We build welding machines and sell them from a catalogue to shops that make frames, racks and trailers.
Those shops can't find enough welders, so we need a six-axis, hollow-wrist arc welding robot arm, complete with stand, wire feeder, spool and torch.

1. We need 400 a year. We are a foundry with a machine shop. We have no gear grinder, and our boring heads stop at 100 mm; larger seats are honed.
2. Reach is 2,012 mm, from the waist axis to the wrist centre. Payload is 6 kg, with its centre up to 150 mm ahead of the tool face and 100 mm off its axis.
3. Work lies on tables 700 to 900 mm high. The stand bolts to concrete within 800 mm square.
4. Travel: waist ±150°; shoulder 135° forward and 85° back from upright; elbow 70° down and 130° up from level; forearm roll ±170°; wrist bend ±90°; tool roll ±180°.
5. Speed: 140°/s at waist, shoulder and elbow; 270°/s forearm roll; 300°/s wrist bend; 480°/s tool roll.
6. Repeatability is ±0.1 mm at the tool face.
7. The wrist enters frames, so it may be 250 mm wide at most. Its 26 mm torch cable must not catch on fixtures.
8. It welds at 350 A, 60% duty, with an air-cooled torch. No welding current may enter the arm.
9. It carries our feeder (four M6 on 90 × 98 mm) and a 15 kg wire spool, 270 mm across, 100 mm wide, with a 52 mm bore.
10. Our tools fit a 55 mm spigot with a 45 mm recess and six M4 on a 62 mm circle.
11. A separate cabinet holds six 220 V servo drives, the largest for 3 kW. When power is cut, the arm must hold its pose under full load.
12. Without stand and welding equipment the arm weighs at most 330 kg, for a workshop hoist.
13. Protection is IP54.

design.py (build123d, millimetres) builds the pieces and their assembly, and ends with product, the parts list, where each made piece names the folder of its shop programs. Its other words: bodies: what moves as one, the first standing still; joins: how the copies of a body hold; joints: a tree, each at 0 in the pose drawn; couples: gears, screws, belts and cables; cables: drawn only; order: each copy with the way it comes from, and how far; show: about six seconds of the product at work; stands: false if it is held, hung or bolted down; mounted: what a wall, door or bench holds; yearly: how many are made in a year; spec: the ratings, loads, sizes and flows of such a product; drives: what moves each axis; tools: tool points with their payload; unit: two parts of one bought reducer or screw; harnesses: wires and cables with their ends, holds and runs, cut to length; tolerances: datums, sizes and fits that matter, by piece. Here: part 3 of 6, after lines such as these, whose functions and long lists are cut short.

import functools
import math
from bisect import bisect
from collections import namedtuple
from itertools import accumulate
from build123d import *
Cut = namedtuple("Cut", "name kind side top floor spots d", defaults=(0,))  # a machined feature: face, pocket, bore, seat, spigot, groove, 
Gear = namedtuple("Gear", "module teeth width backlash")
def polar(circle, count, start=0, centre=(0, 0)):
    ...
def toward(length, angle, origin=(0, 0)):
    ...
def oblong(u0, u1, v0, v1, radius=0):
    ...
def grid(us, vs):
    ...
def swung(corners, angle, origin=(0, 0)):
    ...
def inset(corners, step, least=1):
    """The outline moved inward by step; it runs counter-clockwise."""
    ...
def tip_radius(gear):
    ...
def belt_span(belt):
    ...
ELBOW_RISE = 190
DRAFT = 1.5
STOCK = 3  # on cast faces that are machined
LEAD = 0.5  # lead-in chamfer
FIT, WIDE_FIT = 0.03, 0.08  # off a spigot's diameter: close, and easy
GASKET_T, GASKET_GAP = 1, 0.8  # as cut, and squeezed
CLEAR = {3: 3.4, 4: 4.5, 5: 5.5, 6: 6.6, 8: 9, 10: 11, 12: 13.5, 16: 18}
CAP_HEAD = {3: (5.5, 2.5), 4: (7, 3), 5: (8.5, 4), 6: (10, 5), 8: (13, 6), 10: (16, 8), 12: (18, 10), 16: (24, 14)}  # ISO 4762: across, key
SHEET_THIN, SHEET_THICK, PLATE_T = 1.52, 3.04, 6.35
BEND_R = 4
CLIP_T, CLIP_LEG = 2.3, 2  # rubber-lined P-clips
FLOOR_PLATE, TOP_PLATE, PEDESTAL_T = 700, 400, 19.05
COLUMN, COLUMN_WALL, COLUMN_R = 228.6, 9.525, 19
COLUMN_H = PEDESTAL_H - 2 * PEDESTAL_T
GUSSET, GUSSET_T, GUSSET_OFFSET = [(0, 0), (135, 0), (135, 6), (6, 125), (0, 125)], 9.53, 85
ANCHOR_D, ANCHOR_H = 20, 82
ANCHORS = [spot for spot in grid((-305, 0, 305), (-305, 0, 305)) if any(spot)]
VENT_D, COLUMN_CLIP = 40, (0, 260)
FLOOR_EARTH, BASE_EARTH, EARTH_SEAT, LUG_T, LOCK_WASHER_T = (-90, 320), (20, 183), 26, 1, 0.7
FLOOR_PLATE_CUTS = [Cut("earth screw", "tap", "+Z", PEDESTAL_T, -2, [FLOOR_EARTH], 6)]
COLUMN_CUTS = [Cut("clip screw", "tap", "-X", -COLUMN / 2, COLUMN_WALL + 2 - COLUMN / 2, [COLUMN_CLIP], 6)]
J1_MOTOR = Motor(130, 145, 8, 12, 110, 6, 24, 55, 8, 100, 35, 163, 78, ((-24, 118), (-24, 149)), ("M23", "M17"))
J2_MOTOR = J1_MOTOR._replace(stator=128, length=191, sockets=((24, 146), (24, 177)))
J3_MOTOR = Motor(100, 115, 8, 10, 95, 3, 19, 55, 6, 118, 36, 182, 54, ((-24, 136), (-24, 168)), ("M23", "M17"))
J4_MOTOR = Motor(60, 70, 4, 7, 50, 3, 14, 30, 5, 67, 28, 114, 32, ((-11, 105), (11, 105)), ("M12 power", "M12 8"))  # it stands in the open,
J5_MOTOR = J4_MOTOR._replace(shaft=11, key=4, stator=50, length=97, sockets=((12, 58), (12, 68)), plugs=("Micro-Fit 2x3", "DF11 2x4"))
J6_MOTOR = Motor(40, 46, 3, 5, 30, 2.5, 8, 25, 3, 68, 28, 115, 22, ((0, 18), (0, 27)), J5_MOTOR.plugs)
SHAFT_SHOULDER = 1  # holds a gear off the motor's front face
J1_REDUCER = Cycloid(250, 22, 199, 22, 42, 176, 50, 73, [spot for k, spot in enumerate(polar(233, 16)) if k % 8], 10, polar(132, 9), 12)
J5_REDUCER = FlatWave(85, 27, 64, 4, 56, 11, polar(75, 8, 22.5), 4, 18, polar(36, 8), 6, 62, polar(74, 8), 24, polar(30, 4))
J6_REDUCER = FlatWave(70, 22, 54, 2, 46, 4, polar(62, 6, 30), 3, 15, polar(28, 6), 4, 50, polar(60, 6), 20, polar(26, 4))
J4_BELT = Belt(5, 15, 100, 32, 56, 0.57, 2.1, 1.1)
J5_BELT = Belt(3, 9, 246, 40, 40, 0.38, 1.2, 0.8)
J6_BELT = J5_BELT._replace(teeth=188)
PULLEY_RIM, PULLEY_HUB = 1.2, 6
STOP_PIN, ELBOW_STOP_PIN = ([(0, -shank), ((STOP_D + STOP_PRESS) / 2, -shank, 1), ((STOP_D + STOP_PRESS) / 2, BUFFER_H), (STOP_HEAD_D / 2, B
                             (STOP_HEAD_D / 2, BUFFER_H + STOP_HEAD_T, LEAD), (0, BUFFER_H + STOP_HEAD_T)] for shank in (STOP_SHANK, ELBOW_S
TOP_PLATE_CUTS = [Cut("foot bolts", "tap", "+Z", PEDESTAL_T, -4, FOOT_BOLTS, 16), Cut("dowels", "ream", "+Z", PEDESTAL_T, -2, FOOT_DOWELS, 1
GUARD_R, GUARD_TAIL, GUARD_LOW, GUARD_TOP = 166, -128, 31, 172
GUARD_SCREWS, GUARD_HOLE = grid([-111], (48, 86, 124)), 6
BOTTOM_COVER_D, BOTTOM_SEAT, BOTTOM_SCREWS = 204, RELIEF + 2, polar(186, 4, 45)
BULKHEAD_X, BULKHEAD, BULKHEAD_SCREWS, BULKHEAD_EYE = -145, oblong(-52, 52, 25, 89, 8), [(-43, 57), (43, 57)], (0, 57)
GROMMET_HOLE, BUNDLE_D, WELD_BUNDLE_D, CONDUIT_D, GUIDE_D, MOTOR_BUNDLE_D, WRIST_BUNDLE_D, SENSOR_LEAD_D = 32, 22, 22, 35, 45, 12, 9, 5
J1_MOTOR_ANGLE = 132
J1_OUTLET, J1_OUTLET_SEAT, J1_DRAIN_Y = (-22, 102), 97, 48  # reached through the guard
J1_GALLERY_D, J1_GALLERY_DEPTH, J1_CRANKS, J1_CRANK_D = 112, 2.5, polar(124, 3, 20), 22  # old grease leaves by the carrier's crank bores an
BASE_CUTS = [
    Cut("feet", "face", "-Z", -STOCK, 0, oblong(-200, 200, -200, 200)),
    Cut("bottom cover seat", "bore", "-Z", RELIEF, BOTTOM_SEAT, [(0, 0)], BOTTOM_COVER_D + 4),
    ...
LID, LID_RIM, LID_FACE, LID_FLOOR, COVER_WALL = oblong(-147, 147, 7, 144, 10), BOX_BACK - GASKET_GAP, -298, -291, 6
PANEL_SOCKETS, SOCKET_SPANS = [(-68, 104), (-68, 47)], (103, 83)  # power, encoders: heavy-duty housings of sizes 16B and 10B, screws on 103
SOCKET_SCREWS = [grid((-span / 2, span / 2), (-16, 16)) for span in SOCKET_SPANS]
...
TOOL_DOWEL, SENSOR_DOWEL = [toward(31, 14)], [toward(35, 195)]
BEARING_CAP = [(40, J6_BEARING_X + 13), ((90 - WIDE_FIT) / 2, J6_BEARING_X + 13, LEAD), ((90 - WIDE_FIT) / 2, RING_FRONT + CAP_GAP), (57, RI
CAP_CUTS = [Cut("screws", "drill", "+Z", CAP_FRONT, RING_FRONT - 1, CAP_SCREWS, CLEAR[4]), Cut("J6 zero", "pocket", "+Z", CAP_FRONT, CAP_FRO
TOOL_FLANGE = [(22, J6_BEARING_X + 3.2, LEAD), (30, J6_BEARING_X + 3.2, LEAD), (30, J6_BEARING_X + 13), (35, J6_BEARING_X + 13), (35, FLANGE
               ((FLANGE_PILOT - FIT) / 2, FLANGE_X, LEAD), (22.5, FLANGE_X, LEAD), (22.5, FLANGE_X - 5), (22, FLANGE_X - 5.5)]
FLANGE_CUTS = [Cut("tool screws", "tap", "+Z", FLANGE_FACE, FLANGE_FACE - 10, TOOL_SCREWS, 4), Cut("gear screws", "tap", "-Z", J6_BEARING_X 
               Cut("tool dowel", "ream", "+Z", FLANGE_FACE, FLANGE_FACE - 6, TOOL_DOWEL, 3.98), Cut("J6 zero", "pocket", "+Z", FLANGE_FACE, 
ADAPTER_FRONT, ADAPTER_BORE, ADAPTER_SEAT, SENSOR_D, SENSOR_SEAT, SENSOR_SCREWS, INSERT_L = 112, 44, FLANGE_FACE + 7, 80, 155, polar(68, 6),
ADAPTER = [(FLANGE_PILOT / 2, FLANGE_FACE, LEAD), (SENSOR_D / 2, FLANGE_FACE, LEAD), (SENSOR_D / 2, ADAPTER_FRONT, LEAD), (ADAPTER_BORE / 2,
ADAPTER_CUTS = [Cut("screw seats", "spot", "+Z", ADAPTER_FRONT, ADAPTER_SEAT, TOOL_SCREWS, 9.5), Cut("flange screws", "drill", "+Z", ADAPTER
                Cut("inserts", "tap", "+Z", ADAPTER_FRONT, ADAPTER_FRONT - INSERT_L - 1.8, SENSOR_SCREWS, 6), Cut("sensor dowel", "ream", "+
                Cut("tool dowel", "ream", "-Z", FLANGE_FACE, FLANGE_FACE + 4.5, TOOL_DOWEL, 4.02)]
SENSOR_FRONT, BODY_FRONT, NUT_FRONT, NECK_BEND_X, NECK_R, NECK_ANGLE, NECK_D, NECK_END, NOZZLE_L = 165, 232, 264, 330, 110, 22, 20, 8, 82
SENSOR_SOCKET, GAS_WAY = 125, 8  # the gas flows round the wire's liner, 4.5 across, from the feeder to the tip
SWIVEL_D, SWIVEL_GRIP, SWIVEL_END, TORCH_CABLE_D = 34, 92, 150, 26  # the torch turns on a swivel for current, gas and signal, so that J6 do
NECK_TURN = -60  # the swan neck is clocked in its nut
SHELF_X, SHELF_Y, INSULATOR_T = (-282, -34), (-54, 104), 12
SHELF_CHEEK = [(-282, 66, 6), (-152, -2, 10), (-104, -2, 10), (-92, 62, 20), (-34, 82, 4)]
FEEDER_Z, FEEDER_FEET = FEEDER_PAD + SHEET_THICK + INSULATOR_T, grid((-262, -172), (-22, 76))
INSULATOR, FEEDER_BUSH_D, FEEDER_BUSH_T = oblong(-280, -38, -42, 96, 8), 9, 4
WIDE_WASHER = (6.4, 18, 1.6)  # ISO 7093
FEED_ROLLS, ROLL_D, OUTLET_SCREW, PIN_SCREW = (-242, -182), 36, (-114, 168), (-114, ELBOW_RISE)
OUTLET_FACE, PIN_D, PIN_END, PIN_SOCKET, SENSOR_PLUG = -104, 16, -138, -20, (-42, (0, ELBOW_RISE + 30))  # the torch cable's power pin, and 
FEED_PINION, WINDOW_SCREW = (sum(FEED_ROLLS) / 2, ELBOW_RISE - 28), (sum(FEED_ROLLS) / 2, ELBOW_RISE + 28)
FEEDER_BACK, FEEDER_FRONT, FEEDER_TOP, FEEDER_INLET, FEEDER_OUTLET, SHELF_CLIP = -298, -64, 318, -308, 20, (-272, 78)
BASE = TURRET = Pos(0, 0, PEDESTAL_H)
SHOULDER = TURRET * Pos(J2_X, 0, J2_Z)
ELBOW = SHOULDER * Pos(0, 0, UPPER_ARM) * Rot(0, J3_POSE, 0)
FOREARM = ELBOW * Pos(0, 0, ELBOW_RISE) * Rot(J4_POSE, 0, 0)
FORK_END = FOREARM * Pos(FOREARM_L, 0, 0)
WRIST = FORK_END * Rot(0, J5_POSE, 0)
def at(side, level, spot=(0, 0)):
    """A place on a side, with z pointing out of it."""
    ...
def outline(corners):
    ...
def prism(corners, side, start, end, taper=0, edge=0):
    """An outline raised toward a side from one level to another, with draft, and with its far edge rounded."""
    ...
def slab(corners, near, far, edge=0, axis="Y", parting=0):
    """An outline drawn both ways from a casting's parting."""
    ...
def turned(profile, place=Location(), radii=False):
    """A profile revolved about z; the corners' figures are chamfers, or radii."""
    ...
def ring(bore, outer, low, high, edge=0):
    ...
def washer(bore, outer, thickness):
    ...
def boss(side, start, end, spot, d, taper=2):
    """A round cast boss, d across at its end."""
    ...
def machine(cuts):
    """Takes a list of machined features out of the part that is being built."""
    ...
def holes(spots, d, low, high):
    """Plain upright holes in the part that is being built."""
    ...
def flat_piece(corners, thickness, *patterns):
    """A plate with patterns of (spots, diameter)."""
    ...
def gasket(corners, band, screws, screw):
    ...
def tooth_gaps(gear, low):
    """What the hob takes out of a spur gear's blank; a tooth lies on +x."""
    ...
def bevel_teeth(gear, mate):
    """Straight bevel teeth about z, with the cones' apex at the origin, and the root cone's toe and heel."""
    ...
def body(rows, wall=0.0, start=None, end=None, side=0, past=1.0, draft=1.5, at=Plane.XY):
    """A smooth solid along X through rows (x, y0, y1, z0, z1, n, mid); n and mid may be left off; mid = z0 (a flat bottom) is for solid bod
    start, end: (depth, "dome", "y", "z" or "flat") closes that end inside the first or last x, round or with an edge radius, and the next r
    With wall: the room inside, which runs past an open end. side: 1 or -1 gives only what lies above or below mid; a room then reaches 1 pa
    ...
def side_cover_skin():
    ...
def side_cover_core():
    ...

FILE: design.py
def make_elbow_side_cover():
    with BuildPart() as cover:
        add(side_cover_skin())
        add(side_cover_core(), mode=Mode.SUBTRACT)
        machine(SIDE_COVER_CUTS)
    return cover.part


@functools.cache
def tube_skin():
    with BuildPart() as skin:
        add(body(TUBE))
        add(slab(oblong(TUBE_BACK - 9, TUBE_FRONT + 5, -120, 120), -100, 100, axis="Z"), mode=Mode.INTERSECT)
    return skin.part


@functools.cache
def tube_core():
    with BuildPart() as core:
        add(turned(TUBE_ROOM, at("+X", 0)))
        add(prism(TUBE_MOUTH, "+X", 660, 760) & slab(oblong(600, 750, TUBE_MOUTH[0][0], TUBE_MOUTH[1][0]), -60, 60, axis="Z"))
    return core.part


def make_forearm_tube():
    with BuildPart() as tube:
        add(tube_skin())
        add(tube_core(), mode=Mode.SUBTRACT)
        machine(TUBE_CUTS)
    return tube.part


@functools.cache
def fork_skin():
    with BuildPart() as skin:
        add(slab(FORK, -FORK_SIDE - STOCK, FORK_SIDE + STOCK))
        add(prism(J5_EAR, "-Y", 10 - FORK_GAP, J5_EAR_TOP, DRAFT, 2))
        for inward, outward, s in (("+Y", "-Y", -1), ("-Y", "+Y", 1)):  # each beam is hollow under its cover
            hollow = prism(inset(WRIST_COVER, COVER_WALL), inward, s * (FORK_SIDE + STOCK), s * FORK_FLOOR, 3, 3)
            posts = [boss(outward, s * FORK_GAP, s * (FORK_SIDE + 4), spot, d) for spot, d in [((0, 0), 104)] + [(screw, 13) for screw in COVER_SCREWS]]
            posts.append(prism(oblong(-32, 80, -90, 90), outward, s * FORK_GAP, s * (FORK_SIDE + 4), 3))
            add(hollow - posts, mode=Mode.SUBTRACT)
    return skin.part


@functools.cache
def fork_throat():
    return slab(THROAT, -FORK_GAP, FORK_GAP, 4)


@functools.cache
def fork_cores():
    with BuildPart() as throat:
        add(fork_throat())
        add(boss("+Y", -FORK_GAP - 1, J5_BOSS, (0, 0), 92, 22), mode=Mode.SUBTRACT)
        add([boss("-Y", 0, -105, (0, 0), 54), boss("+Y", 0, 105, (0, 0), 70)])
    with BuildPart() as room:
        add(slab(MOTOR_ROOM, -MOTOR_ROOM_Y, MOTOR_ROOM_Y, 4))
        add(prism(swung(inset(WINDOW_60, STOCK, 6), J5_BELT_ANGLE, J5_MOTOR_AT), "-Y", -40, -100, DRAFT))
        add(prism(swung(inset(WINDOW_40, STOCK, 6), J6_BELT_ANGLE, J6_MOTOR_AT), "+Y", 40, 100, DRAFT))
        add(prism(HAND_WINDOW, "+Y", 40, 100, DRAFT) - boss("+Y", 30, 110, COVER_SCREWS[-1], 14))
    return [throat.part, room.part]


def make_wrist_fork():
    with BuildPart() as fork:
        add(fork_skin())
        add(fork_cores(), mode=Mode.SUBTRACT)
        machine(FORK_CUTS)
    return fork.part


@functools.cache
def wrist_cover_skin(s):
    return prism(WRIST_COVER, "+Y" if s > 0 else "-Y", s * (COVER_RIM - STOCK), s * (COVER_TOP + COVER_RISE), DRAFT, COVER_EDGE) - cover_step(s, COVER_TOP, 0)


def cover_step(s, level, shift):
    rear, front = (x - shift for x in COVER_RAMP)
    return prism([(rear, s * (level + COVER_RISE + 1)), (front, s * level), (80, s * level), (80, s * (level + COVER_RISE + 1))], "+Z", -100, 140)


@functools.cache
def wrist_cover_core(s):
    rim, (inward, outward) = s * (COVER_RIM - STOCK), ("-Y", "+Y")[::s]
    with BuildPart() as core:
        add(prism(inset(WRIST_COVER, COVER_WALL - 1), outward, rim, s * (COVER_TOP + COVER_RISE - 4.5), 3, 7) - cover_step(s, COVER_TOP - 4.5, 1))
        add([boss(inward, s * (COVER_TOP + COVER_RISE), rim, spot, 17, 3) for spot in COVER_SCREWS], mode=Mode.SUBTRACT)
    return core.part


def make_wrist_cover(s):
    with BuildPart() as cover:
        add(wrist_cover_skin(s))
        add(wrist_cover_core(s), mode=Mode.SUBTRACT)
        machine(WRIST_COVER_CUTS[s])
    return cover.part


def make_j5_belt_cover():
    return make_wrist_cover(-1)


def make_j6_belt_cover():
    return make_wrist_cover(1)


@functools.cache
def wrist_skin():
    with BuildPart() as skin:
        add(turned([(0, RING_BACK + 1), (40, RING_BACK + 1), (47, 50), (RING_R, 57, 5), (RING_R, RING_FRONT + 2), (0, RING_FRONT + 6)], at("+X", 0), radii=True))
        add(slab(oblong(0, 100, -80, 80), -59, GEARBOX_FACE + STOCK), mode=Mode.INTERSECT)
        add(slab(CHEEKS, J5_FACE - STOCK, GEARBOX_FACE + STOCK, 3))
    return skin.part


@functools.cache
def wrist_core():
    with BuildPart() as core:
        add(slab(oblong(-66, RING_BACK, -62, 62, 6), *CHEEK_GAP, 3))
        add(turned([(0, 30), (21, 30), (21, BUSH_X + STOCK), (35, BUSH_X + STOCK), (40, 60), (40, 112), (0, 115)], at("+X", 0)))
        add(boss("+Y", 0, 80, (0, 0), 38))
    return core.part


def make_wrist_frame():
    with BuildPart() as frame:
        add(wrist_skin())
        add(wrist_core(), mode=Mode.SUBTRACT)
        machine(WRIST_CUTS)
    return frame.part


# ======== Plate and sheet

def floor_plate_blank():
    half = FLOOR_PLATE / 2
    return flat_piece(oblong(-half, half, -half, half, 5), PEDESTAL_T, (ANCHORS, ANCHOR_D + 2))


def column_blank():
    with BuildPart() as column:
        with BuildSketch():
            RectangleRounded(COLUMN, COLUMN, COLUMN_R)
            RectangleRounded(COLUMN - 2 * COLUMN_WALL, COLUMN - 2 * COLUMN_WALL, COLUMN_R - COLUMN_WALL, mode=Mode.SUBTRACT)
        extrude(amount=COLUMN_H)
    return column.part


def make_gusset():
    return flat_piece(GUSSET, GUSSET_T)


def top_plate_blank():
    half = TOP_PLATE / 2
    return flat_piece(oblong(-half, half, -half, half, 5), PEDESTAL_T, ([(0, 0)], VENT_D))


def machined(blank, cuts):
    with BuildPart() as piece:
        add(blank)
        machine(cuts)
    return piece.part


def make_floor_plate():
    return machined(floor_plate_blank(), FLOOR_PLATE_CUTS)


def make_pedestal_column():
    return machined(column_blank(), COLUMN_CUTS)


def make_top_plate():
    return machined(top_plate_blank(), TOP_PLATE_CUTS)


def make_base_guard():
    with BuildPart() as guard:
        with BuildSketch(Plane.XY.offset(GUARD_LOW)):
            for r, mode in ((GUARD_R + SHEET_THICK, Mode.ADD), (GUARD_R, Mode.SUBTRACT)):
                with BuildLine():
                    Polyline((0, r), (GUARD_TAIL, r), (GUARD_TAIL, -r), (0, -r))
                    ThreePointArc((0, -r), (r, 0), (0, r))
                make_face(mode=mode)
        extrude(amount=GUARD_TOP - GUARD_LOW)
        with BuildSketch(Plane.XZ):
            with Locations(*GUARD_SCREWS):
                Circle(GUARD_HOLE / 2)
        extrude(amount=2 * GUARD_R, both=True, mode=Mode.SUBTRACT)
        add(at("+Y", GUARD_R, J1_OUTLET) * ring(0, GROMMET_HOLE, 0, SHEET_THICK), mode=Mode.SUBTRACT)
    return guard.part


def make_bottom_cover():
    with BuildPart() as cover:
        add(ring(0, BOTTOM_COVER_D, 0, SHEET_THIN))
        holes(BOTTOM_SCREWS, GUARD_HOLE, 0, SHEET_THIN)
    return cover.part


def make_bulkhead():
    return flat_piece(BULKHEAD, SHEET_THICK, (BULKHEAD_SCREWS, GUARD_HOLE), ([BULKHEAD_EYE], GROMMET_HOLE))


def make_turret_cable_bracket():
    t = SHEET_THICK
    section = [(TAIL_FOOT, 0), (TAIL_FOOT, t), (TAIL_X + t, t, BEND_R), (TAIL_X + t, TAIL_H), (TAIL_X, TAIL_H), (TAIL_X, 0, BEND_R + t)]
    with BuildPart() as bracket:
        add(prism(section, "+Y", -TAIL_W / 2, TAIL_W / 2))
        fillet(bracket.edges().filter_by(Axis.X).group_by(Axis.Z)[-1], TAIL_R)
        holes(TAIL_SCREWS, CLEAR[6], 0, t)
        add(at("+X", TAIL_X, (0, TAIL_EYE)) * ring(0, GROMMET_HOLE, 0, t), mode=Mode.SUBTRACT)
        add([at("+X", TAIL_X, spot) * ring(0, CLEAR[6], 0, t) for spot in SUPPORT_SCREWS], mode=Mode.SUBTRACT)
    return bracket.part


def make_cable_support_arm():
    t, end = SHEET_THICK, TAIL_X - SUPPORT_L
    section = [(TAIL_X, SUPPORT_LOW), (TAIL_X, SUPPORT_TOP, BEND_R + t), (end, SUPPORT_TOP), (end, SUPPORT_TOP - t), (TAIL_X - t, SUPPORT_TOP - t, BEND_R), (TAIL_X - t, SUPPORT_LOW)]
    with BuildPart() as arm:
        add(prism(section, "+Y", -SUPPORT_W / 2, SUPPORT_W / 2))
        fillet(arm.edges().filter_by(Axis.Z).group_by(Axis.X)[0], SUPPORT_W / 4)
        add([at("-X", TAIL_X, spot) * ring(0, CLEAR[6], 0, t) for spot in SUPPORT_SCREWS], mode=Mode.SUBTRACT)
    return arm.part

def make_spool_bracket():
    t, tip = SPOOL_BRACKET_T, Pos(*TAB_AT) * Rot(0, 0, TAB_ANGLE)
    with BuildPart() as tab:
        with BuildSketch(Plane.XZ):
            Rectangle(TAB_W, t, align=(Align.CENTER, Align.MIN))
        revolve(axis=Axis((0, 0, -TAB_R), (-1, 0, 0)), revolution_arc=90)
        add(at("+Y", TAB_R) * flat_piece(TAB, t, ([TAB_EYE], TAB_HOLE)))
    with BuildPart() as bracket:
        add(flat_piece(SPOOL_BRACKET, t, (SPOOL_FOOT_SCREWS, CLEAR[10]), (SPOOL_HUB_SCREWS, CLEAR[8])))
        add(tip * tab.part)
    return bracket.part


def make_feeder_spacer():
    return machined(flat_piece(SPACER, SPACER_T), SPACER_CUTS)


def make_elbow_rear_plate():
    return machined(rear_plate_blank(), REAR_PLATE_CUTS)


def rear_plate_blank():
    return flat_piece(BELT_CASE, PLATE_T, ([J4_AT], 2 * GUIDE_TUBE[3][0] + 0.3))


def motor_plate_blank(corners, slots, motor):
    with BuildPart() as plate:
        with BuildSketch():
            add(outline(corners))
            with Locations(*slots):
                SlotCenterToCenter(PLATE_TRAVEL, SLOT_W, mode=Mode.SUBTRACT)
            Circle(motor.pilot / 2 + 0.15, mode=Mode.SUBTRACT)
        extrude(amount=MOTOR_PLATE_T)
    return plate.part


def motor_plate_cuts(motor):
    return [Cut("motor screws", "tap", "+Z", MOTOR_PLATE_T, -2, polar(motor.circle, 4, 45), motor.screw)]


def make_j4_motor_plate():
    return machined(motor_plate_blank(J4_PLATE, J4_PLATE_SLOTS, J4_MOTOR), motor_plate_cuts(J4_MOTOR))


def make_motor_plate_60():
    return machined(motor_plate_blank(PLATE_60, PLATE_60_SLOTS, J5_MOTOR), motor_plate_cuts(J5_MOTOR))


def make_motor_plate_40():
    return machined(motor_plate_blank(PLATE_40, PLATE_40_SLOTS, J6_MOTOR), motor_plate_cuts(J6_MOTOR))


def make_feeder_bracket():
    t, (near, far), top = SHEET_THICK, SHELF_Y, FEEDER_PAD + SHEET_THICK
    channel = [(near, -10), (near + t, -10), (near + t, FEEDER_PAD, BEND_R), (far - t, FEEDER_PAD, BEND_R), (far - t, -10), (far, -10), (far, top, BEND_R + t), (near, top, BEND_R + t)]
    with BuildPart() as bracket:
        add(prism(channel, "+X", *SHELF_X))
        add(prism([(SHELF_X[0], top), *SHELF_CHEEK, (SHELF_X[1], top)], "+Y", near, far), mode=Mode.INTERSECT)
        holes(FEEDER_SCREWS, CLEAR[8], FEEDER_PAD, top)
        holes(FEEDER_FEET, FEEDER_BUSH_D, FEEDER_PAD, top)
        add(at("+Y", near, SHELF_CLIP) * ring(0, CLEAR[6], 0, t), mode=Mode.SUBTRACT)
    return bracket.part


def make_feeder_insulator():
    return flat_piece(INSULATOR, INSULATOR_T, (FEEDER_SCREWS, 18), (FEEDER_FEET, FEEDER_BUSH_D))


def make_battery_board():
    return flat_piece(oblong(-BOARD[0] / 2, BOARD[0] / 2, -BOARD[1] / 2, BOARD[1] / 2), BOARD_T, (BOARD_HOLES, 3.2), (HOLDER_PEGS, 2.65))


def make_lid_gasket():
    return gasket(LID, 10, LID_SCREWS, CLEAR[5])


def make_bulkhead_gasket():
    return gasket(BULKHEAD, 7, BULKHEAD_SCREWS, CLEAR[5])


def make_rear_plate_gasket():
    return gasket(BELT_CASE, 9, REAR_SCREWS, CLEAR[4])


def make_j4_motor_gasket():
    with BuildPart() as sheet:
        with BuildSketch():
            add(outline(J4_GASKET))
            add(outline(WINDOW_60), mode=Mode.SUBTRACT)
        extrude(amount=GASKET_T)
    return sheet.part


def make_side_cover_gasket():
    return gasket(SIDE_COVER, 10, SIDE_SCREWS, CLEAR[4])


def make_belt_cover_gasket():
    return gasket(WRIST_COVER, COVER_WALL, COVER_SCREWS, 4.3)


# ======== Turned and milled pieces

def make_j1_cable_sleeve():
    return turned(SLEEVE)


def make_stop_pin():
    return turned(STOP_PIN)


def make_j1_stop_dog():
    return turned(STOP_DOG)


def make_elbow_stop_pin():
    return turned(ELBOW_STOP_PIN)


def spur_gear(blank, gear, low=0, cuts=()):
    with BuildPart() as wheel:
        add(turned(blank))
        machine(cuts)
        add(tooth_gaps(gear, low), mode=Mode.SUBTRACT)
    return wheel.part


def make_j1_centre_gear():
    return spur_gear(J1_GEAR_BLANK, J1_GEAR, cuts=J1_GEAR_CUTS)


def make_j1_pinion():
    with BuildPart() as pinion:
        add(spur_gear(J1_PINION_BLANK, J1_PINION, cuts=J1_PINION_CUTS))
        add(prism(oblong(0, J1_KEYWAY, -J1_MOTOR.key / 2, J1_MOTOR.key / 2), "+Z", 0, J1_PINION_L), mode=Mode.SUBTRACT)
    return pinion.part


def grooved(profile, groove):
    radius, start, width = groove
    with BuildPart() as piece:
        add(turned(profile))
        add(ring(2 * radius, 4 * radius, start, start + width), mode=Mode.SUBTRACT)
    return piece.part


def make_j4_spindle():
    return machined(grooved(SPINDLE, SPINDLE_WAIST), SPINDLE_CUTS)


def make_j4_cable_drum():
    return machined(turned(DRUM), DRUM_CUTS)


def make_j4_guide_tube():
    return machined(turned(GUIDE_TUBE, radii=True), GUIDE_CUTS)


def make_forearm_liner():
    return ring(LINER_D - 2 * LINER_WALL, LINER_D, 0, LINER_L)


def make_fork_bush():
    return turned(FORK_BUSH, radii=True)


def make_j5_input_cover():
    return machined(turned(input_cover_profile(J5_REDUCER)), input_cover_cuts(J5_REDUCER))


def make_j6_input_cover():
    return machined(turned(input_cover_profile(J6_REDUCER)), input_cover_cuts(J6_REDUCER))


def make_j5_input_shaft():
    return machined(turned(input_shaft_profile(J5_REDUCER)), input_shaft_cuts(J5_REDUCER))


def make_j6_input_shaft():
    return machined(turned(input_shaft_profile(J6_REDUCER)), input_shaft_cuts(J6_REDUCER))


def make_j6_drive_gear():
    return spur_gear(J6_GEAR_BLANK, J6_GEAR, cuts=J6_GEAR_CUTS)


def make_j6_pinion():
    return spur_gear(J6_PINION_BLANK, J6_PINION, J6_PINION_L - J6_PINION.width)


def make_pinion_axle():
    with BuildPart() as axle:
        add([Pos(0, offset) * ring(0, d, low, high) for d, low, high, offset in AXLE_STEPS])
        ends = axle.edges().filter_by(GeomType.CIRCLE).sort_by(Axis.Z)
        chamfer([ends[0], ends[-1]], 0.3)
        machine(AXLE_CUTS)
    return axle.part


def make_wrist_gear_cover():
    return machined(flat_piece(GEAR_COVER, GEAR_COVER_T), GEAR_COVER_CUTS)


def make_j6_guide_bush():
    return machined(grooved(BUSH, BUSH_GROOVE), BUSH_CUTS)


def make_j6_bearing_cap():
    return machined(turned(BEARING_CAP), CAP_CUTS)


def make_tool_flange():
    return machined(turned(TOOL_FLANGE), FLANGE_CUTS)


def make_torch_adapter():
    return machined(turned(ADAPTER), ADAPTER_CUTS)


# ======== Bought: servo motors, with the flange on z = 0, the shaft toward +z and the sockets toward +x

def motor_socket(motor, which):
    """Mouth of the power (0) or encoder (1) socket, and the way out of it."""
    across, behind = motor.sockets[which]
    return ((motor.square / 2 + 17, across, -behind), (0, math.copysign(1, across), 0)) if motor.square > 60 else ((motor.square / 2, across, -behind), (1, 0, 0))


def make_motor_stator(motor):
    half, notch, big = motor.square / 2, motor.circle / 2 * math.sqrt(0.5) - CAP_HEAD[motor.screw][0] / 2 - 1, motor.square > 60
    with BuildPart() as housing:
        with BuildSketch():
            Rectangle(motor.square, motor.square)
            chamfer(vertices(), motor.square / 16)
        extrude(amount=-motor.length)
        add([prism(swung(oblong(notch, 2 * half, notch, 2 * half, motor.screw), 90 * k), "-Z", -motor.flange, -motor.length) for k in range(4)], mode=Mode.SUBTRACT)
        add(ring(0, motor.pilot - FIT, -1, motor.pilot_h, LEAD))
        for seam in (motor.stator, motor.stator + motor.brake):
            with BuildSketch(Plane.XY.offset(-seam)):
                Rectangle(2 * motor.square, 2 * motor.square)
                Rectangle(motor.square - 1.2, motor.square - 1.2, mode=Mode.SUBTRACT)
            extrude(amount=0.8, mode=Mode.SUBTRACT)
        if big:
            add([prism(swung(oblong(half - 2.5, half + 1, v - 2, v + 2), 90 * k), "-Z", -2 * motor.flange, 6 - motor.stator) for k in range(4) for v in (-24, -12, 0, 12, 24)], mode=Mode.SUBTRACT)
            add(ring(motor.pilot + 2, motor.pilot + 7, -1.5, 0) if motor.square > 100 else ring(motor.pilot - FIT, motor.pilot + 5, -1.5, 0), mode=Mode.SUBTRACT)  # O-ring groove
        if motor is J4_MOTOR:
            add(prism(oblong(half - 10, half, -half, half), "-Z", -motor.stator - motor.brake, -motor.length), mode=Mode.SUBTRACT)
        for which, (d, width, depth) in enumerate(((23, 7.2, 6.2), (17, 5.3, 4.7))):  # angled M23 and M17 sockets, M12 sockets on a step, or sunk Micro-Fit and DF11 sockets
            (x, y, z), _ = motor_socket(motor, which)
            if big:
                add(prism(oblong(half - 1, x + d / 2 + 2, z - d / 2 - 2, z + d / 2 + 2, 4), "+Y", -12, 12))
                add(at("+Y" if y > 0 else "-Y", y, (x, z)) * ring(0, d, -13, 0))
            elif motor is J4_MOTOR:
                add(at("+X", x, (y, z)) * ring(0, 12, -11, 0))
            else:
                add(prism(oblong(y - 5.15, y + 5.15, z - width / 2, z + width / 2), "-X", x, x - depth), mode=Mode.SUBTRACT)
        holes(polar(motor.circle, 4, 45), CLEAR[motor.screw], -motor.flange, 0)
        holes([(0, 0)], motor.rotor + 1, 8 - motor.stator, -motor.flange - 6)
        holes([(0, 0)], motor.rotor + 4, 3 - motor.length, -motor.stator)
        holes([(0, 0)], motor.shaft + 4.06, -motor.stator, motor.pilot_h)
    return housing.part


def key_top(motor):
    return motor.shaft / 2 + round(0.38 * motor.key, 1)


def make_motor_rotor(motor):
    tail = -motor.stator - motor.brake
    with BuildPart() as rotor:
        add(ring(0, motor.shaft, 0, motor.shaft_l, LEAD))
        add(ring(0, motor.shaft + 4, tail + 1, motor.pilot_h + SHAFT_SHOULDER * (motor.square > 60)))
        add(ring(0, motor.rotor, 8.3 - motor.stator, -motor.flange - 6.3))
        add(ring(0, 6, tail - 10, tail + 1))
        add(prism(oblong(-motor.key / 2 + 0.01, motor.key / 2 - 0.01, motor.pilot_h + 3, motor.shaft_l - 2, motor.key / 2 - 0.1), "+X", 0, key_top(motor)))  # key DIN 6885
    return rotor.part


def make_motor_brake(motor):
    with BuildPart() as brake:
        add(ring(motor.shaft + 4.6, motor.rotor + 4, -motor.stator - motor.brake, -motor.stator))
        add([ring(motor.rotor - 2, motor.rotor + 6, -motor.stator - low, -motor.stator - low + 2) for low in (6, 12)], mode=Mode.SUBTRACT)  # friction disc and armature gap
    return brake.part


def make_motor_encoder(motor):
    with BuildPart() as encoder:
        add(ring(0, motor.rotor, 5 - motor.length, -motor.stator - motor.brake, 1))
        holes([(0, 0)], 6.4, -motor.stator - motor.brake - 11, -motor.stator)
    return encoder.part


def keyed_bore(motor, low, high):
    holes([(0, 0)], motor.shaft + 0.02, low, high)
    add(prism(oblong(0, key_top(motor) + 0.2, -motor.key / 2, motor.key / 2), "+Z", low, high), mode=Mode.SUBTRACT)


# ======== Bought: reducers, with the seat on z = 0 and the output toward +z

def raceways(r, low, high, rows):
    """The line between a reducer's case and its output, with a V at each row of its main bearing."""
    return [(r, low), *[p for z, size in rows for p in ((r, z - size), (r + size, z), (r, z + size))], (r, high)]


def cycloid_rows(unit):
    return (14 - unit.back, 5), (unit.front - 10, 5)


def make_cycloid_case(unit):
    r = (unit.body - FIT) / 2
    with BuildPart() as case:
        add(turned([(r, -unit.back, 1), (r, -8), (r - 1.5, -8), (r - 1.5, -5), (r, -5), (r, 0), (unit.flange_d / 2, 0, LEAD), (unit.flange_d / 2, unit.flange_t, LEAD), (r, unit.flange_t), (r, unit.front, 1),
                    *raceways(unit.carrier / 2 + 0.05, -unit.back, unit.front, cycloid_rows(unit))[::-1]]))
        holes(unit.case_holes, CLEAR[unit.case_screw], 0, unit.flange_t)
    return case.part


def make_cycloid_carrier(unit):
    with BuildPart() as carrier:
        add(turned([(unit.bore / 2, -unit.back), *raceways((unit.carrier - FIT) / 2, -unit.back, unit.face - LEAD, cycloid_rows(unit)), (unit.carrier / 2 - LEAD, unit.face), (unit.bore / 2, unit.face)]))
        holes(unit.output_holes, unit.output_screw, unit.face - 20, unit.face)
        if unit is J1_REDUCER:
            add(turned([(0, -unit.back), *raceways(45.04, -unit.back, 0, [(-11, 3)]), (0, 0)]), mode=Mode.SUBTRACT)
            holes(J1_CRANKS, J1_CRANK_D, -unit.back, unit.face)
    return carrier.part


def make_j1_reducer_input():
    top = J1_SEAT - J1_GEAR_Z
    with BuildPart() as hub:
        add(turned([(37, top - 5), ((J1_GEAR_BORE - FIT) / 2, top - 5, LEAD), ((J1_GEAR_BORE - FIT) / 2, top), (56, top), (56, -J1_REDUCER.back - 0.3), *raceways(45, -J1_REDUCER.back - 0.3, -0.3, [(-11, 3)]), (37, -0.3)]))
        holes(J1_GEAR_SCREWS, 6, top, -J1_REDUCER.back)
    return hub.part


def make_input_gear(unit, motor, length):
    """The reducer's own input gear, in the motor's coordinates."""
    teeth = Gear(1.5, 12, 14, 0.05)
    with BuildPart() as gear:
        add(ring(0, unit.bore - 2, motor.pilot_h + SHAFT_SHOULDER, length - 44, 1))
        add(ring(0, 16, length - 45, length - teeth.width))
        add(ring(0, 2 * tip_radius(teeth), length - teeth.width, length))
        add(tooth_gaps(teeth, length - teeth.width), mode=Mode.SUBTRACT)
        keyed_bore(motor, motor.pilot_h, motor.shaft_l + 1)
        add(at("+X", 0, (0, INPUT_SET_SCREW)) * ring(0, 5, 0, unit.bore), mode=Mode.SUBTRACT)
    return gear.part


def make_j4_reducer_housing():
    with BuildPart() as housing:
        add(ring(0, J4_BODY, J4_BODY_BACK, J4_OUTPUT_FACE - 1, 0.8))
        add(ring(0, J4_FLANGE_D, 0, J4_FLANGE_T))
        holes(J4_CASE_HOLES, CLEAR[6], 0, J4_FLANGE_T)
        add(ring(J4_BODY - 0.8, J4_BODY + 2, J4_BODY_BACK + 8, J4_BODY_BACK + 8.5), mode=Mode.SUBTRACT)  # joint of the input cover
        holes(polar(0.86 * J4_BODY, 6, 30), 0.07 * J4_BODY, J4_BODY_BACK, J4_BODY_BACK + 2)  # its sunk screws
        holes([(0, 0)], J4_OUTPUT_D + 0.9, 2, J4_OUTPUT_FACE)
        holes([(0, 0)], J4_SHAFT + 0.9, J4_BODY_BACK, 2)
    return housing.part


def make_j4_reducer_output():
    with BuildPart() as output:
        add(ring(0, J4_OUTPUT_D, 2.3, J4_OUTPUT_FACE, LEAD))
        holes(J4_OUTPUT_HOLES, 6, J4_OUTPUT_FACE - 9, J4_OUTPUT_FACE)
        holes([(0, 0)], J4_RECESS, J4_OUTPUT_FACE - 1, J4_OUTPUT_FACE)
        holes([(0, 0)], J4_SHAFT + 0.9, 0, J4_OUTPUT_FACE)
    return output.part


def make_j4_wave_generator():
    step, end = J4_BODY_BACK - 0.4, J4_OUTPUT_FACE + 1
    with BuildPart() as shaft:
        add(turned([(J4_BORE / 2, J4_INPUT_FACE), (J4_INPUT_D / 2, J4_INPUT_FACE), (J4_INPUT_D / 2, step), (J4_SHAFT / 2, step), (J4_SHAFT / 2, end, LEAD), (J4_BORE / 2, end, LEAD)]))
        holes(J4_INPUT_HOLES, 4, J4_INPUT_FACE, J4_INPUT_FACE + 4.5)
    return shaft.part


def make_flat_wave_housing(unit):
    with BuildPart() as housing:
        add(turned([(unit.mouth / 2, -unit.length), ((unit.body - FIT) / 2, -unit.length, LEAD), ((unit.body - FIT) / 2, 0, LEAD), ((unit.pilot - FIT) / 2, 0), ((unit.pilot - FIT) / 2, unit.pilot_h, LEAD),
                    *raceways(unit.output / 2 + 0.05, -11, unit.pilot_h, [(-5, 3)])[::-1], (unit.mouth / 2, -11)]))
        holes(unit.case_holes, CLEAR[unit.case_screw], -unit.length, 0)
        holes(unit.case_holes, CAP_HEAD[unit.case_screw][0] + 0.6, -unit.length, -unit.grip)
        holes(unit.cover_holes, 3, -unit.length, 6 - unit.length)
    return housing.part


def make_flat_wave_output(unit):
    with BuildPart() as output:
        add(turned([(0, -10.7), *raceways((unit.output - FIT) / 2, -10.7, unit.output_h - LEAD, [(-5, 3)]), (unit.output / 2 - LEAD, unit.output_h),
                    (J6_GEAR_PILOT / 2, unit.output_h), (J6_GEAR_PILOT / 2, unit.output_h - 3), (0, unit.output_h - 3)]))
        holes(J5_OUTPUT_SCREWS if unit is J5_REDUCER else unit.output_holes, unit.output_screw, unit.output_h - unit.output_screw - 4, unit.output_h)
        if unit is J5_REDUCER:
            holes(J5_OUTPUT_DOWEL, 5.98, unit.output_h - 10, unit.output_h)
    return output.part


def make_flat_wave_generator(unit):
    face = -unit.length - CAM_FACE
    with BuildPart() as generator:
        add(ring(unit.cam_bore, unit.mouth - 0.1, face, -11.2, 0.3))
        holes(unit.cam_holes, 3, face, -11.2)
    return generator.part


def make_bevel_gear():
    teeth, toe, heel = bevel_teeth(BEVEL_GEAR, BEVEL_PINION)
    back = J6_BEARING_X - AXLE_X
    with BuildPart() as gear:
        add(turned([(29, 16.8), (29.65, 15), (31.7, 15), (31.7, toe[1]), toe, heel, (39.5, 26), (35, back - BEVEL_SHIM), (30, back - BEVEL_SHIM), (30, back + 3, LEAD), (22, back + 3), (22, BEVEL_WEB), (29, BEVEL_WEB)]))  # its bore has a lead-in of 20 degrees for the O-ring
        add(teeth)
        holes(BEVEL_SCREWS, CLEAR[3], BEVEL_WEB, back + 3)
    return gear.part


def make_bevel_pinion():
    teeth, toe, heel = bevel_teeth(BEVEL_PINION, BEVEL_GEAR)
    with BuildPart() as pinion:
        add(turned([(10, toe[1]), toe, heel, (18, BEVEL_BACK), (10, BEVEL_BACK, LEAD)]))
        add(teeth)
    return pinion.part


# ======== Bought: belts and pulleys, with the belt's middle on z = 0

def pitch_radius(belt, teeth):
    return teeth * belt.pitch / math.tau


def make_belt(belt):
    """The driver turns about the origin, and the driven pulley lies toward +x."""
    span, r1, r2 = belt_span(belt), pitch_radius(belt, belt.driver), pitch_radius(belt, belt.driven)
    lean = math.degrees(math.asin((r2 - r1) / span))
    run, wrap = span * math.cos(math.radians(lean)), r2 * math.radians(180 + 2 * lean)

    def point(s, h):
        if s < run:
            return toward(s, lean, toward(r1 + h, 90 + lean))
        if s < run + wrap:
            return toward(r2 + h, 90 + lean - math.degrees((s - run) / r2), (span, 0))
        if s < 2 * run + wrap:
            return toward(s - run - wrap, 180 - lean, toward(r2 + h, -90 - lean, (span, 0)))
        return toward(r1 + h, -90 - lean - math.degrees((s - 2 * run - wrap) / r1))

    tooth = [(-0.32, 0), (-0.16, belt.depth), (0.16, belt.depth), (0.32, 0)]
    with BuildPart() as loop:
        with BuildSketch():
            with BuildLine():
                small = ThreePointArc(*[toward(r1 + belt.back, a) for a in (90 + lean, 180, 270 - lean)])
                large = ThreePointArc(*[toward(r2 + belt.back, a, (span, 0)) for a in (270 - lean, 0, 90 + lean)])
                Line(small @ 1, large @ 0)
                Line(large @ 1, small @ 0)
            make_face()
            Polygon(*[point((k + 0.5 + u) * belt.pitch, -belt.land - depth) for k in range(belt.teeth) for u, depth in tooth][::-1], align=None, mode=Mode.SUBTRACT)
        extrude(amount=belt.width / 2, both=True)
    return loop.part


def pulley_half(belt):
    return belt.width / 2 + 0.6 + PULLEY_RIM


def pulley_blank(belt, teeth, flanges):
    r, half = pitch_radius(belt, teeth) - belt.land, pulley_half(belt)
    groove = [(-0.35, 0), (-0.2, belt.depth + 0.1), (0.2, belt.depth + 0.1), (0.35, 0)]
    with BuildPart() as pulley:
        add(prism([toward(r - depth, (k + u) * 360 / teeth) for k in range(teeth) for u, depth in groove], "+Z", -half, half))
        add([ring(0, 2 * r + belt.pitch + 1.5, low, low + PULLEY_RIM) for low in (-half, half - PULLEY_RIM)[:flanges]])
    return pulley.part


def make_motor_pulley(belt, motor):
    half = pulley_half(belt)
    with BuildPart() as pulley:
        add(pulley_blank(belt, belt.driver, flanges=2))
        add(ring(0, motor.shaft + 16, -half - PULLEY_HUB, -half))
        keyed_bore(motor, -half - PULLEY_HUB, half)
        add(at("+X", 0, (0, -half - PULLEY_HUB / 2)) * ring(0, 4, 0, 20), mode=Mode.SUBTRACT)
    return pulley.part


def make_reducer_pulley(belt, bore, pilot, seat, screws, screw, grip):
    """Bolted to a reducer's input, which enters it from -z as far as seat. The belt slides on from the other side, which has no flange."""
    half = pulley_half(belt)
    with BuildPart() as pulley:
        add(pulley_blank(belt, belt.driven, flanges=1))
        holes([(0, 0)], bore, -half, half)
        holes([(0, 0)], pilot + FIT, -half, seat)
        holes(screws, CLEAR[screw], -half, half)
        holes(screws, CAP_HEAD[screw][0] + 0.6, seat + grip, half)
    return pulley.part

def make_wrist_reducer_pulley():
    """A bell over the input cover's hub, clamped on the shaft's flats; z = 0 is the back of the reducer's case."""
    middle = WRIST_BELT_Y + J5_SEAT - J5_REDUCER.length
    with BuildPart() as pulley:
        add(Pos(0, 0, middle) * pulley_blank(J5_BELT, J5_BELT.driven, flanges=1))
        holes([(0, 0)], INPUT_HUB + 1.5, 0, PULLEY_SEAT + 0.5)
        add(ring(0, INPUT_SHOULDER, PULLEY_SEAT, PULLEY_SEAT + PULLEY_WEB))
        with BuildSketch(Plane.XY.offset(PULLEY_SEAT)):
            Circle(PULLEY_BORE / 2)
            Rectangle(PULLEY_FLATS, PULLEY_BORE + 2, mode=Mode.INTERSECT)
        extrude(amount=PULLEY_WEB, mode=Mode.SUBTRACT)
    return pulley.part


# ======== Bought: bearings, seals and small parts

def make_bearing_ring(bore, outer, width, inner, rollers=False):
    """One ring of a bearing; the row of balls or crossed rollers is a ridge on the inner ring."""
    pitch, size, gap = (bore + outer) / 4, min((outer - bore) / 8, 0.3 * width), 0.25 if rollers else (outer - bore) / 20
    with BuildPart() as piece:
        add(ring(bore, 2 * (pitch - gap), 0, width, 0.3) if inner else ring(2 * (pitch + gap), outer, 0, width, 0.3))
        with BuildSketch(Plane.XZ):
            with Locations((pitch, width / 2)):
                RegularPolygon(size + 0.05 * (not inner), 4) if rollers else Circle(size + 0.05 * (not inner))
        revolve(axis=Axis.Z, mode=Mode.ADD if inner else Mode.SUBTRACT)
    return piece.part


def make_lip_seal(shaft, outer, width):
    section = [(1, 0), (1, 1), (0.75, 1), (0.72, 0.3), (0.35, 0.3), (0.35, 0.9), (0.2, 0.9), (0, 0.7), (0.18, 0.3), (0.2, 0)]
    return turned([((shaft + a * (outer - shaft)) / 2, b * width) for a, b in section])


def make_o_ring(bore, cord):
    with BuildPart() as seal:
        Torus((bore + cord) / 2, cord / 2)
    return seal.part


def socketed(profile, key, top, depth):
    with BuildPart() as screw:
        add(turned(profile))
        with BuildSketch(Plane.XY.offset(top)):
            RegularPolygon(key / 2, 6, major_radius=False)
        extrude(amount=-depth, mode=Mode.SUBTRACT)
    return screw.part


def make_screw(kind, d, length):
    head, key = CAP_HEAD[d]
    shank = [(0, -length), (d / 2, -length, 0.1 * d)]
    if kind in ("Cap screw", "Coated screw", "Earth screw"):
        return socketed([*shank, (d / 2, 0), (head / 2, 0), (head / 2, d, 0.1 * d), (0, d)], key, d, 0.55 * d)
    if kind == "Button screw":
        return socketed([*shank, (d / 2, 0), (0.95 * d, 0), (0.95 * d, 0.08 * d), (0.75 * d, 0.36 * d), (0.42 * d, 0.55 * d), (0, 0.55 * d)], {4: 2.5, 12: 8}.get(d, key - 1), 0.55 * d, 0.4 * d)
    if kind == "Countersunk screw":
        return socketed([*shank, (d / 2, -0.62 * d), (1.12 * d, 0), (0, 0)], key - 0.5, 0, 0.5 * d)
    if kind == "Grease plug":
        return socketed([*shank, (d / 2, 0), (7, 0), (7, 4, LEAD), (0, 4)], 5, 4, 4)
    return socketed([*shank, (d / 2, 0), (0, 0)], d / 2, 0, length / 2)


def hexagon(across, low, high):
    return prism(polar(across / math.cos(math.pi / 6), 6), "+Z", low, high)


def make_nut(d, across, height):
    with BuildPart() as nut:
        add(hexagon(across, 0, height))
        add(ring(0, 1.16 * across, 0, height, 0.08 * across), mode=Mode.INTERSECT)
        holes([(0, 0)], d, 0, height)
    return nut.part


def make_j5_retaining_ring():
    with BuildPart() as retainer:
        add(washer(J5_RING_D - 7, J5_RING_D, J5_RING_T))
        add(prism(oblong(0, J5_RING_D, -J5_RING_GAP / 2, J5_RING_GAP / 2), "+Z", 0, J5_RING_T), mode=Mode.SUBTRACT)
    return retainer.part


def make_earth_lock_washer():
    with BuildPart() as washer:
        add(ring(6.4, 11, 0, LOCK_WASHER_T))
        holes(polar(10.6, 8), 2, 0, LOCK_WASHER_T)
    return washer.part


def make_gland(thread, across, length, bore, mouth):
    with BuildPart() as gland:
        add(hexagon(across, 0, 5))
        add(ring(0, thread, -7, 0))
        add(ring(0, max(across - 1, mouth + 7), 4, length, 2))
        holes([(0, 0)], bore, -7, 5)
        holes([(0, 0)], mouth, 5, length)
    return gland.part


def make_grommet(bore, hole, wall):
    return turned([(bore / 2, -2.5, 1), (hole / 2 + 2, -2.5, 1), (hole / 2 + 2, 0), (hole / 2, 0), (hole / 2, wall), (hole / 2 + 2, wall), (hole / 2 + 2, wall + 2.5, 1), (bore / 2, wall + 2.5, 1)])


def make_insulating_bush():
    r = FEEDER_BUSH_D / 2 - 0.3
    return turned([(3.2, -6), (r, -6), (r, 0), (WIDE_WASHER[1] / 2, 0), (WIDE_WASHER[1] / 2, FEEDER_BUSH_T), (3.2, FEEDER_BUSH_T)])


def make_core_plug():
    r = CORE_HOLE_D / 2
    return turned([(0, 0), (r - 3, 0), (r - 3, -10), *[p for z in (-10, -7, -4) for p in ((r - 0.3, z), (r + 0.5, z + 2), (r - 0.3, z + 2.4))], (r - 0.3, 0), (r + 3, 0), (r + 3, 2, 1), (0, 2)])


def clip_screw(d):
    return 6 if d > 10 else 4


def clip_eye(d):
    """The middle of a P-clip's loop, from its screw hole; the bundle runs along y."""
    return d / 2 + clip_screw(d) + 2, 0, d / 2 + CLIP_T


def make_p_clip(d):
    (x, _, z), half = clip_eye(d), clip_screw(d) + 1
    with BuildPart() as clip:
        add(at("+Y", 0, (x, z)) * ring(d, d + 2 * CLIP_T - 0.1, -half - 0.5, half + 0.5, 0.4))
        add(prism([(-half, -half, half - 1), (x + 2, -half), (x + 2, half), (-half, half, half - 1)], "+Z", 0, CLIP_LEG))
        holes([(0, 0)], CLEAR[clip_screw(d)], 0, CLIP_LEG)
    return clip.part


def make_panel_socket(which):
    half = SOCKET_SPANS[which] / 2
    with BuildPart() as socket:
        add(flat_piece(oblong(-half - 5, half + 5, -21.5, 21.5, 4), 4, (SOCKET_SCREWS[which], CLEAR[4])))
        add(prism(oblong(5 - half, half - 5, -21.5, 21.5, 4), "+Z", 4, SOCKET_H))
        add(prism(inset(SOCKET_CUTOUTS[which], 0.5), "-Z", 0, -SOCKET_TAIL))
    return socket.part


# ======== Bought: welding equipment

def make_collision_sensor():
    r, pilot = SENSOR_D / 2, (ADAPTER_BORE - FIT) / 2
    with BuildPart() as sensor:
        add(turned([(pilot, ADAPTER_FRONT - 3, LEAD), (pilot, ADAPTER_FRONT), (r, ADAPTER_FRONT, 1), *[p for z in (122, 152) for p in ((r, z - 1), (r - 1, z), (r, z + 1))],
                    (r, SENSOR_FRONT, 2), (GAS_WAY / 2, SENSOR_FRONT), (GAS_WAY / 2, SWIVEL_END), *raceways(SWIVEL_D / 2, ADAPTER_FRONT - 3, SWIVEL_END, [(138, 3)])[::-1]]))
        holes(polar(SENSOR_D + 3, 18, 10), 7, 125, 149)  # flutes
        holes(SENSOR_DOWEL, 4.02, ADAPTER_FRONT, ADAPTER_FRONT + 5)
        holes(SENSOR_SCREWS, CLEAR[4], ADAPTER_FRONT, SENSOR_FRONT)
        holes(SENSOR_SCREWS, 7.6, SENSOR_SEAT, SENSOR_FRONT)
    return sensor.part


def make_torch_swivel():
    """The standing half of the swivel: it takes the cable's end, and its insulating tail lines the hollow flange."""
    back, grip, end = RING_BACK, TORCH_CABLE_D / 2, SWIVEL_END - 0.05
    with BuildPart() as swivel:
        add(turned([(19, back, 1), (21.8, back, 1), (21.8, ADAPTER_FRONT - 4), (SWIVEL_D / 2 - 0.04, ADAPTER_FRONT - 4), *raceways(SWIVEL_D / 2 - 0.04, SENSOR_SOCKET, end, [(138, 3)])[1:], (GAS_WAY / 2, end),
                    (GAS_WAY / 2, SENSOR_SOCKET), (15, SENSOR_SOCKET), (15, SWIVEL_GRIP + 8), (grip, SWIVEL_GRIP + 6), (grip, SWIVEL_GRIP - 6, 20), (19, SWIVEL_GRIP - 24, 20)], radii=True))
        add(ring(0, 50, back, 50) - prism(inset(SWIVEL_KEY, 0.1), "+Z", back, 50), mode=Mode.SUBTRACT)
    return swivel.part


def make_power_pin():
    """The torch cable's rear end: a pin for the feeder's outlet, a housing, and a boot that grips the jacket."""
    (face, (_, z)), grip = SENSOR_PLUG, TORCH_CABLE_D / 2
    with BuildPart() as pin:
        add(turned([(1, PIN_END), (PIN_D / 2 - 0.02, PIN_END, 1), (PIN_D / 2 - 0.02, OUTLET_FACE), (19, OUTLET_FACE), (19, FEEDER_FRONT + 1), (25, FEEDER_FRONT + 1, 1), (25, face, 2), (20, face), (17, FEEDER_OUTLET), (grip, FEEDER_OUTLET, 1),
                    (grip, FEEDER_OUTLET - 14), (15, FEEDER_OUTLET - 16), (15, PIN_SOCKET), (1, PIN_SOCKET)], at("+X", 0, J4_AT)))
        add(prism(oblong(-8, 8, z - 10, z + 8, 3), "-X", face, face - 18))
    return pin.part


def make_conduit_connector():
    with BuildPart() as connector:
        add(hexagon(24, 0, 7))
        add(turned([(0, -CONNECTOR_THREAD), (10, -CONNECTOR_THREAD, 1), (10, 26, 1), (8, 26), (7, CONNECTOR_NOSE), (0, CONNECTOR_NOSE)]))
        add(turned([(0, -CONNECTOR_THREAD), (8, -CONNECTOR_THREAD), (1.5, 6 - CONNECTOR_THREAD, 12), (1.5, 20), (WIRE_CONDUIT_D / 2, 20), (WIRE_CONDUIT_D / 2, CONNECTOR_NOSE), (0, CONNECTOR_NOSE)], radii=True), mode=Mode.SUBTRACT)
    return connector.part


def make_torch_body():
    return turned([(GAS_WAY / 2, SENSOR_FRONT), (36, SENSOR_FRONT), (33, 196), (31, 212), (25, 218), (23, BODY_FRONT), (15, BODY_FRONT), (15, NUT_FRONT - 8), (GAS_WAY / 2, NUT_FRONT - 8)])


def make_torch_nut():
    with BuildPart() as nut:
        add(turned([(15, BODY_FRONT), (22, BODY_FRONT, 1), (22, NUT_FRONT, 2), (NECK_D / 2, NUT_FRONT), (NECK_D / 2, NUT_FRONT - 8), (15, NUT_FRONT - 8)]))
        holes(polar(47, 12), 6, BODY_FRONT + 5, NUT_FRONT)
    return nut.part


def make_torch_neck():
    with BuildPart() as neck:
        with BuildLine(Plane.XZ) as path:
            bend = [toward(NECK_R, 90 - share * NECK_ANGLE, (NECK_BEND_X, -NECK_R)) for share in (0, 0.5, 1)]
            Line((NUT_FRONT - 8, 0), bend[0])
            ThreePointArc(*bend)
            Line(bend[-1], toward(NECK_END, -NECK_ANGLE, bend[-1]))
        with BuildSketch(Plane.YZ.offset(NUT_FRONT - 8)):
            Circle(NECK_D / 2)
            Circle(GAS_WAY / 2, mode=Mode.SUBTRACT)
        sweep(path=path.line)
    return neck.part


def make_gas_nozzle():
    return turned([(6, 0), (13, 0, 1), *[p for z in (6, 12) for p in ((13, z - 1), (12.2, z), (13, z + 1))], (13, 18, 0.5), (12, 18), (12, NOZZLE_L - 16), (10, NOZZLE_L), (8, NOZZLE_L), (9.5, NOZZLE_L - 16), (9.5, 18), (6, 18)])


def make_contact_tip():
    with BuildPart() as tip:
        add(turned([(GAS_WAY / 2, 0), (6, 0), (6, NOZZLE_L - 32), (4, NOZZLE_L - 30), (4, NOZZLE_L - 2, 2), (0.7, NOZZLE_L - 2), (0.7, 34), (GAS_WAY / 2, 32)]))
        add([at(side, 0, (0, 26)) * ring(0, 3, 0, 7) for side in ("+X", "-X", "+Y", "-Y")], mode=Mode.SUBTRACT)  # gas holes
    return tip.part


def make_wire_feeder():
    with BuildPart() as feeder:
        add(prism(oblong(FEEDER_BACK, FEEDER_FRONT, -36, 100, 4), "+Z", FEEDER_Z, FEEDER_Z + 11))
        add(prism(oblong(FEEDER_BACK, FEEDER_FRONT, 20, 100, 4), "+Z", FEEDER_Z, FEEDER_TOP, edge=2))
        add(prism(oblong(-278, -108, FEEDER_Z + 11, 256, 4), "-Y", 20, 8))
        add(prism(oblong(-142, OUTLET_FACE, FEEDER_Z + 11, 218, 5), "-Y", 20, -24))
        add([at("+X", 0, J4_AT) * ring(0, d, start, OUTLET_FACE) for d, start in ((PIN_D, PIN_END - 1), (2, -142))], mode=Mode.SUBTRACT)
        add(at("+X", 0, J4_AT) * ring(2, 18, FEEDER_INLET, -264, 1))
        add([at("-Y", 8, (x, ELBOW_RISE + 52)) * ring(0, 10, 0, 10) for x in FEED_ROLLS])
        add([Pos(x, -8, 0) * ring(0, 22, ELBOW_RISE + 42, ELBOW_RISE + 60, 2) for x in FEED_ROLLS])  # pressure knobs
        add(at("-Y", 8, FEED_PINION) * ring(0, 24, 0, 12))
        add([at("+Y", 8, WINDOW_SCREW) * ring(0, 4, 0, 12), at("+Y", -24, OUTLET_SCREW) * ring(0, 6, 0, 14), at("+Y", -24, PIN_SCREW) * ring(0, 6, 0, 20)], mode=Mode.SUBTRACT)
        holes(FEEDER_FEET, 6, FEEDER_Z, FEEDER_Z + 10)
    return feeder.part


def make_feed_rolls():
    r = ROLL_D / 2
    roll = turned([(0, 0), (r, 0), (r, 7.2), (r - 0.8, 8), (r, 8.8), (r, 14, 1), (9, 14), (9, 24, 2), (0, 24)])
    with BuildPart() as rolls:
        add(prism(oblong(FEED_ROLLS[0] - 20, FEED_ROLLS[1] + 20, ELBOW_RISE - 39, ELBOW_RISE + 39, 6), "-Y", 8, 5))
        add([at("-Y", 8, spot) * roll for spot in grid(FEED_ROLLS, (ELBOW_RISE - r - 0.2, ELBOW_RISE + r + 0.2))])
        add([at("-Y", 8, spot) * ring(0, d, 0, 3) for spot, d in ((FEED_PINION, 25), (WINDOW_SCREW, CLEAR[4]))], mode=Mode.SUBTRACT)
    return rolls.part


def make_feeder_window():
    corners = oblong(-278, -146, FEEDER_Z + 14, 256, 8)
    with BuildPart() as window:
        add(prism(corners, "-Y", 8, -32, 1, 5))
        add(prism(inset(corners, 2), "-Y", 8, -30, 1, 3), mode=Mode.SUBTRACT)
        add(prism(oblong(-280, -270, ELBOW_RISE - 10, ELBOW_RISE + 10), "-Y", 8, -10), mode=Mode.SUBTRACT)
        add(boss("+Y", -31, 5, WINDOW_SCREW, 10, 1))
        add(at("-Y", 8, WINDOW_SCREW) * ring(0, CLEAR[4], 0, 41), mode=Mode.SUBTRACT)
    return window.part


def make_spool_holder():
    with BuildPart() as holder:
        add(turned([(0, 0), (42, 0), (42, SPOOL_GAP, 2), (SPOOL_BORE / 2 - 0.3, SPOOL_GAP), (SPOOL_BORE / 2 - 0.3, SPOOL_GAP + SPOOL_W + 20, 2), (0, SPOOL_GAP + SPOOL_W + 20)]))
        holes(polar(38, 2, 90), 8, 0, 18)
    return holder.part


def make_spool_nut():
    with BuildPart() as nut:
        add(ring(SPOOL_BORE - 0.6, 78, 0, 18, 1))
        holes(polar(86, 8), 16, 4, 18)
    return nut.part


def make_spool():
    r, hub = SPOOL_D / 2, SPOOL_BORE / 2
    return turned([(hub, 0), (r, 0, 1), (r, 4), (70, 4), (70, SPOOL_W - 4), (r, SPOOL_W - 4), (r, SPOOL_W, 1), (hub, SPOOL_W)])


# ======== Where everything sits: for each piece, the body and the place of each copy

def spin(angle):
    return Rot(0, 0, angle)


def each(body_name, frame, side, level, spots):
    return [(body_name, frame * at(side, level, spot)) for spot in spots]


MOTORS = {"J1": (J1_MOTOR, "turret", TURRET * at("-Z", PLINTH_TOP, J1_MOTOR_AT) * spin(-J1_MOTOR_ANGLE - 90)),
          "J2": (J2_MOTOR, "turret", TURRET * at("-Y", J2_MOTOR_SEAT, J2_AT) * spin(180)),
          "J3": (J3_MOTOR, "elbow", ELBOW * at("-Y", J3_MOTOR_SEAT) * spin(90)),
          "J4": (J4_MOTOR, "elbow", ELBOW * at("-X", J4_PLATE_X, J4_MOTOR_AT) * spin(90)),
          "J5": (J5_MOTOR, "forearm", FORK_END * at("-Y", -PLATE_SEAT, J5_MOTOR_AT) * spin(180 + J5_BELT_ANGLE)),
          "J6": (J6_MOTOR, "forearm", FORK_END * at("+Y", PLATE_SEAT, J6_MOTOR_AT) * spin(180 - J6_BELT_ANGLE))}
SHAFT = {axis: place for axis, (_, _, place) in MOTORS.items()}
J1_UNIT, J2_UNIT, J3_UNIT = TURRET * at("-Z", J1_SEAT) * spin(-J1_MOTOR_ANGLE), SHOULDER * at("-Y", J2_SEAT), ELBOW * at("-Y", J3_SEAT)
J4_UNIT, J4_OUTPUT, J5_UNIT, J6_UNIT, J6_AXIS = ELBOW * at("+X", 0, J4_AT), FOREARM * at("+X", 0), FORK_END * at("+Y", J5_SEAT), WRIST * at("-Y", J6_SEAT), WRIST * at("+X", 0)
J4_CASE = J4_UNIT * Pos(0, 0, J4_FLANGE_X) * spin(J4_CASE_ANGLE)
J1_GEAR_PLACE = TURRET * Pos(0, 0, J1_GEAR_Z) * spin(J1_MOTOR_ANGLE)
J1_ROTOR = SHAFT["J1"] * spin(180 / J1_PINION.teeth)
J1_PINION_PLACE = J1_ROTOR * Pos(0, 0, J1_MOTOR.shaft_l) * Rot(180, 0, 0)
BELTS = {"J4": (J4_BELT, J4_PLATE_X - J4_BELT_X, 90), "J5": (J5_BELT, WRIST_BELT_Y - PLATE_SEAT, 180), "J6": (J6_BELT, WRIST_BELT_Y - PLATE_SEAT, 180)}  # belt, height over the motor's flange, heading
AXLE = WRIST * at("+Y", 0, (AXLE_X, 0))
INPUTS = {"J5": (J5_REDUCER, "forearm", J5_UNIT * at("-Z", -J5_REDUCER.length)), "J6": (J6_REDUCER, "wrist", J6_UNIT * at("-Z", -J6_REDUCER.length))}
SWAN_NECK = WRIST * Rot(NECK_TURN, 0, 0)
NOZZLE = SWAN_NECK * Pos(NECK_BEND_X, 0, -NECK_R) * Rot(0, NECK_ANGLE, 0) * Pos(NECK_END, 0, NECK_R) * Rot(0, 90, 0)
TAIL = TURRET * Pos(0, 0, PLINTH_TOP)
SPOOL = TURRET * at("+Y", PLINTH_SIDE + SPOOL_BRACKET_T, SPOOL_AT)
SPOOL_ARM = TURRET * at("-Y", PLINTH_SIDE + SPOOL_BRACKET_T)
CONNECTOR = SPOOL_ARM * Pos(*TAB_AT) * spin(TAB_ANGLE) * at("+Y", TAB_R + SPOOL_BRACKET_T) * Pos(*TAB_EYE)
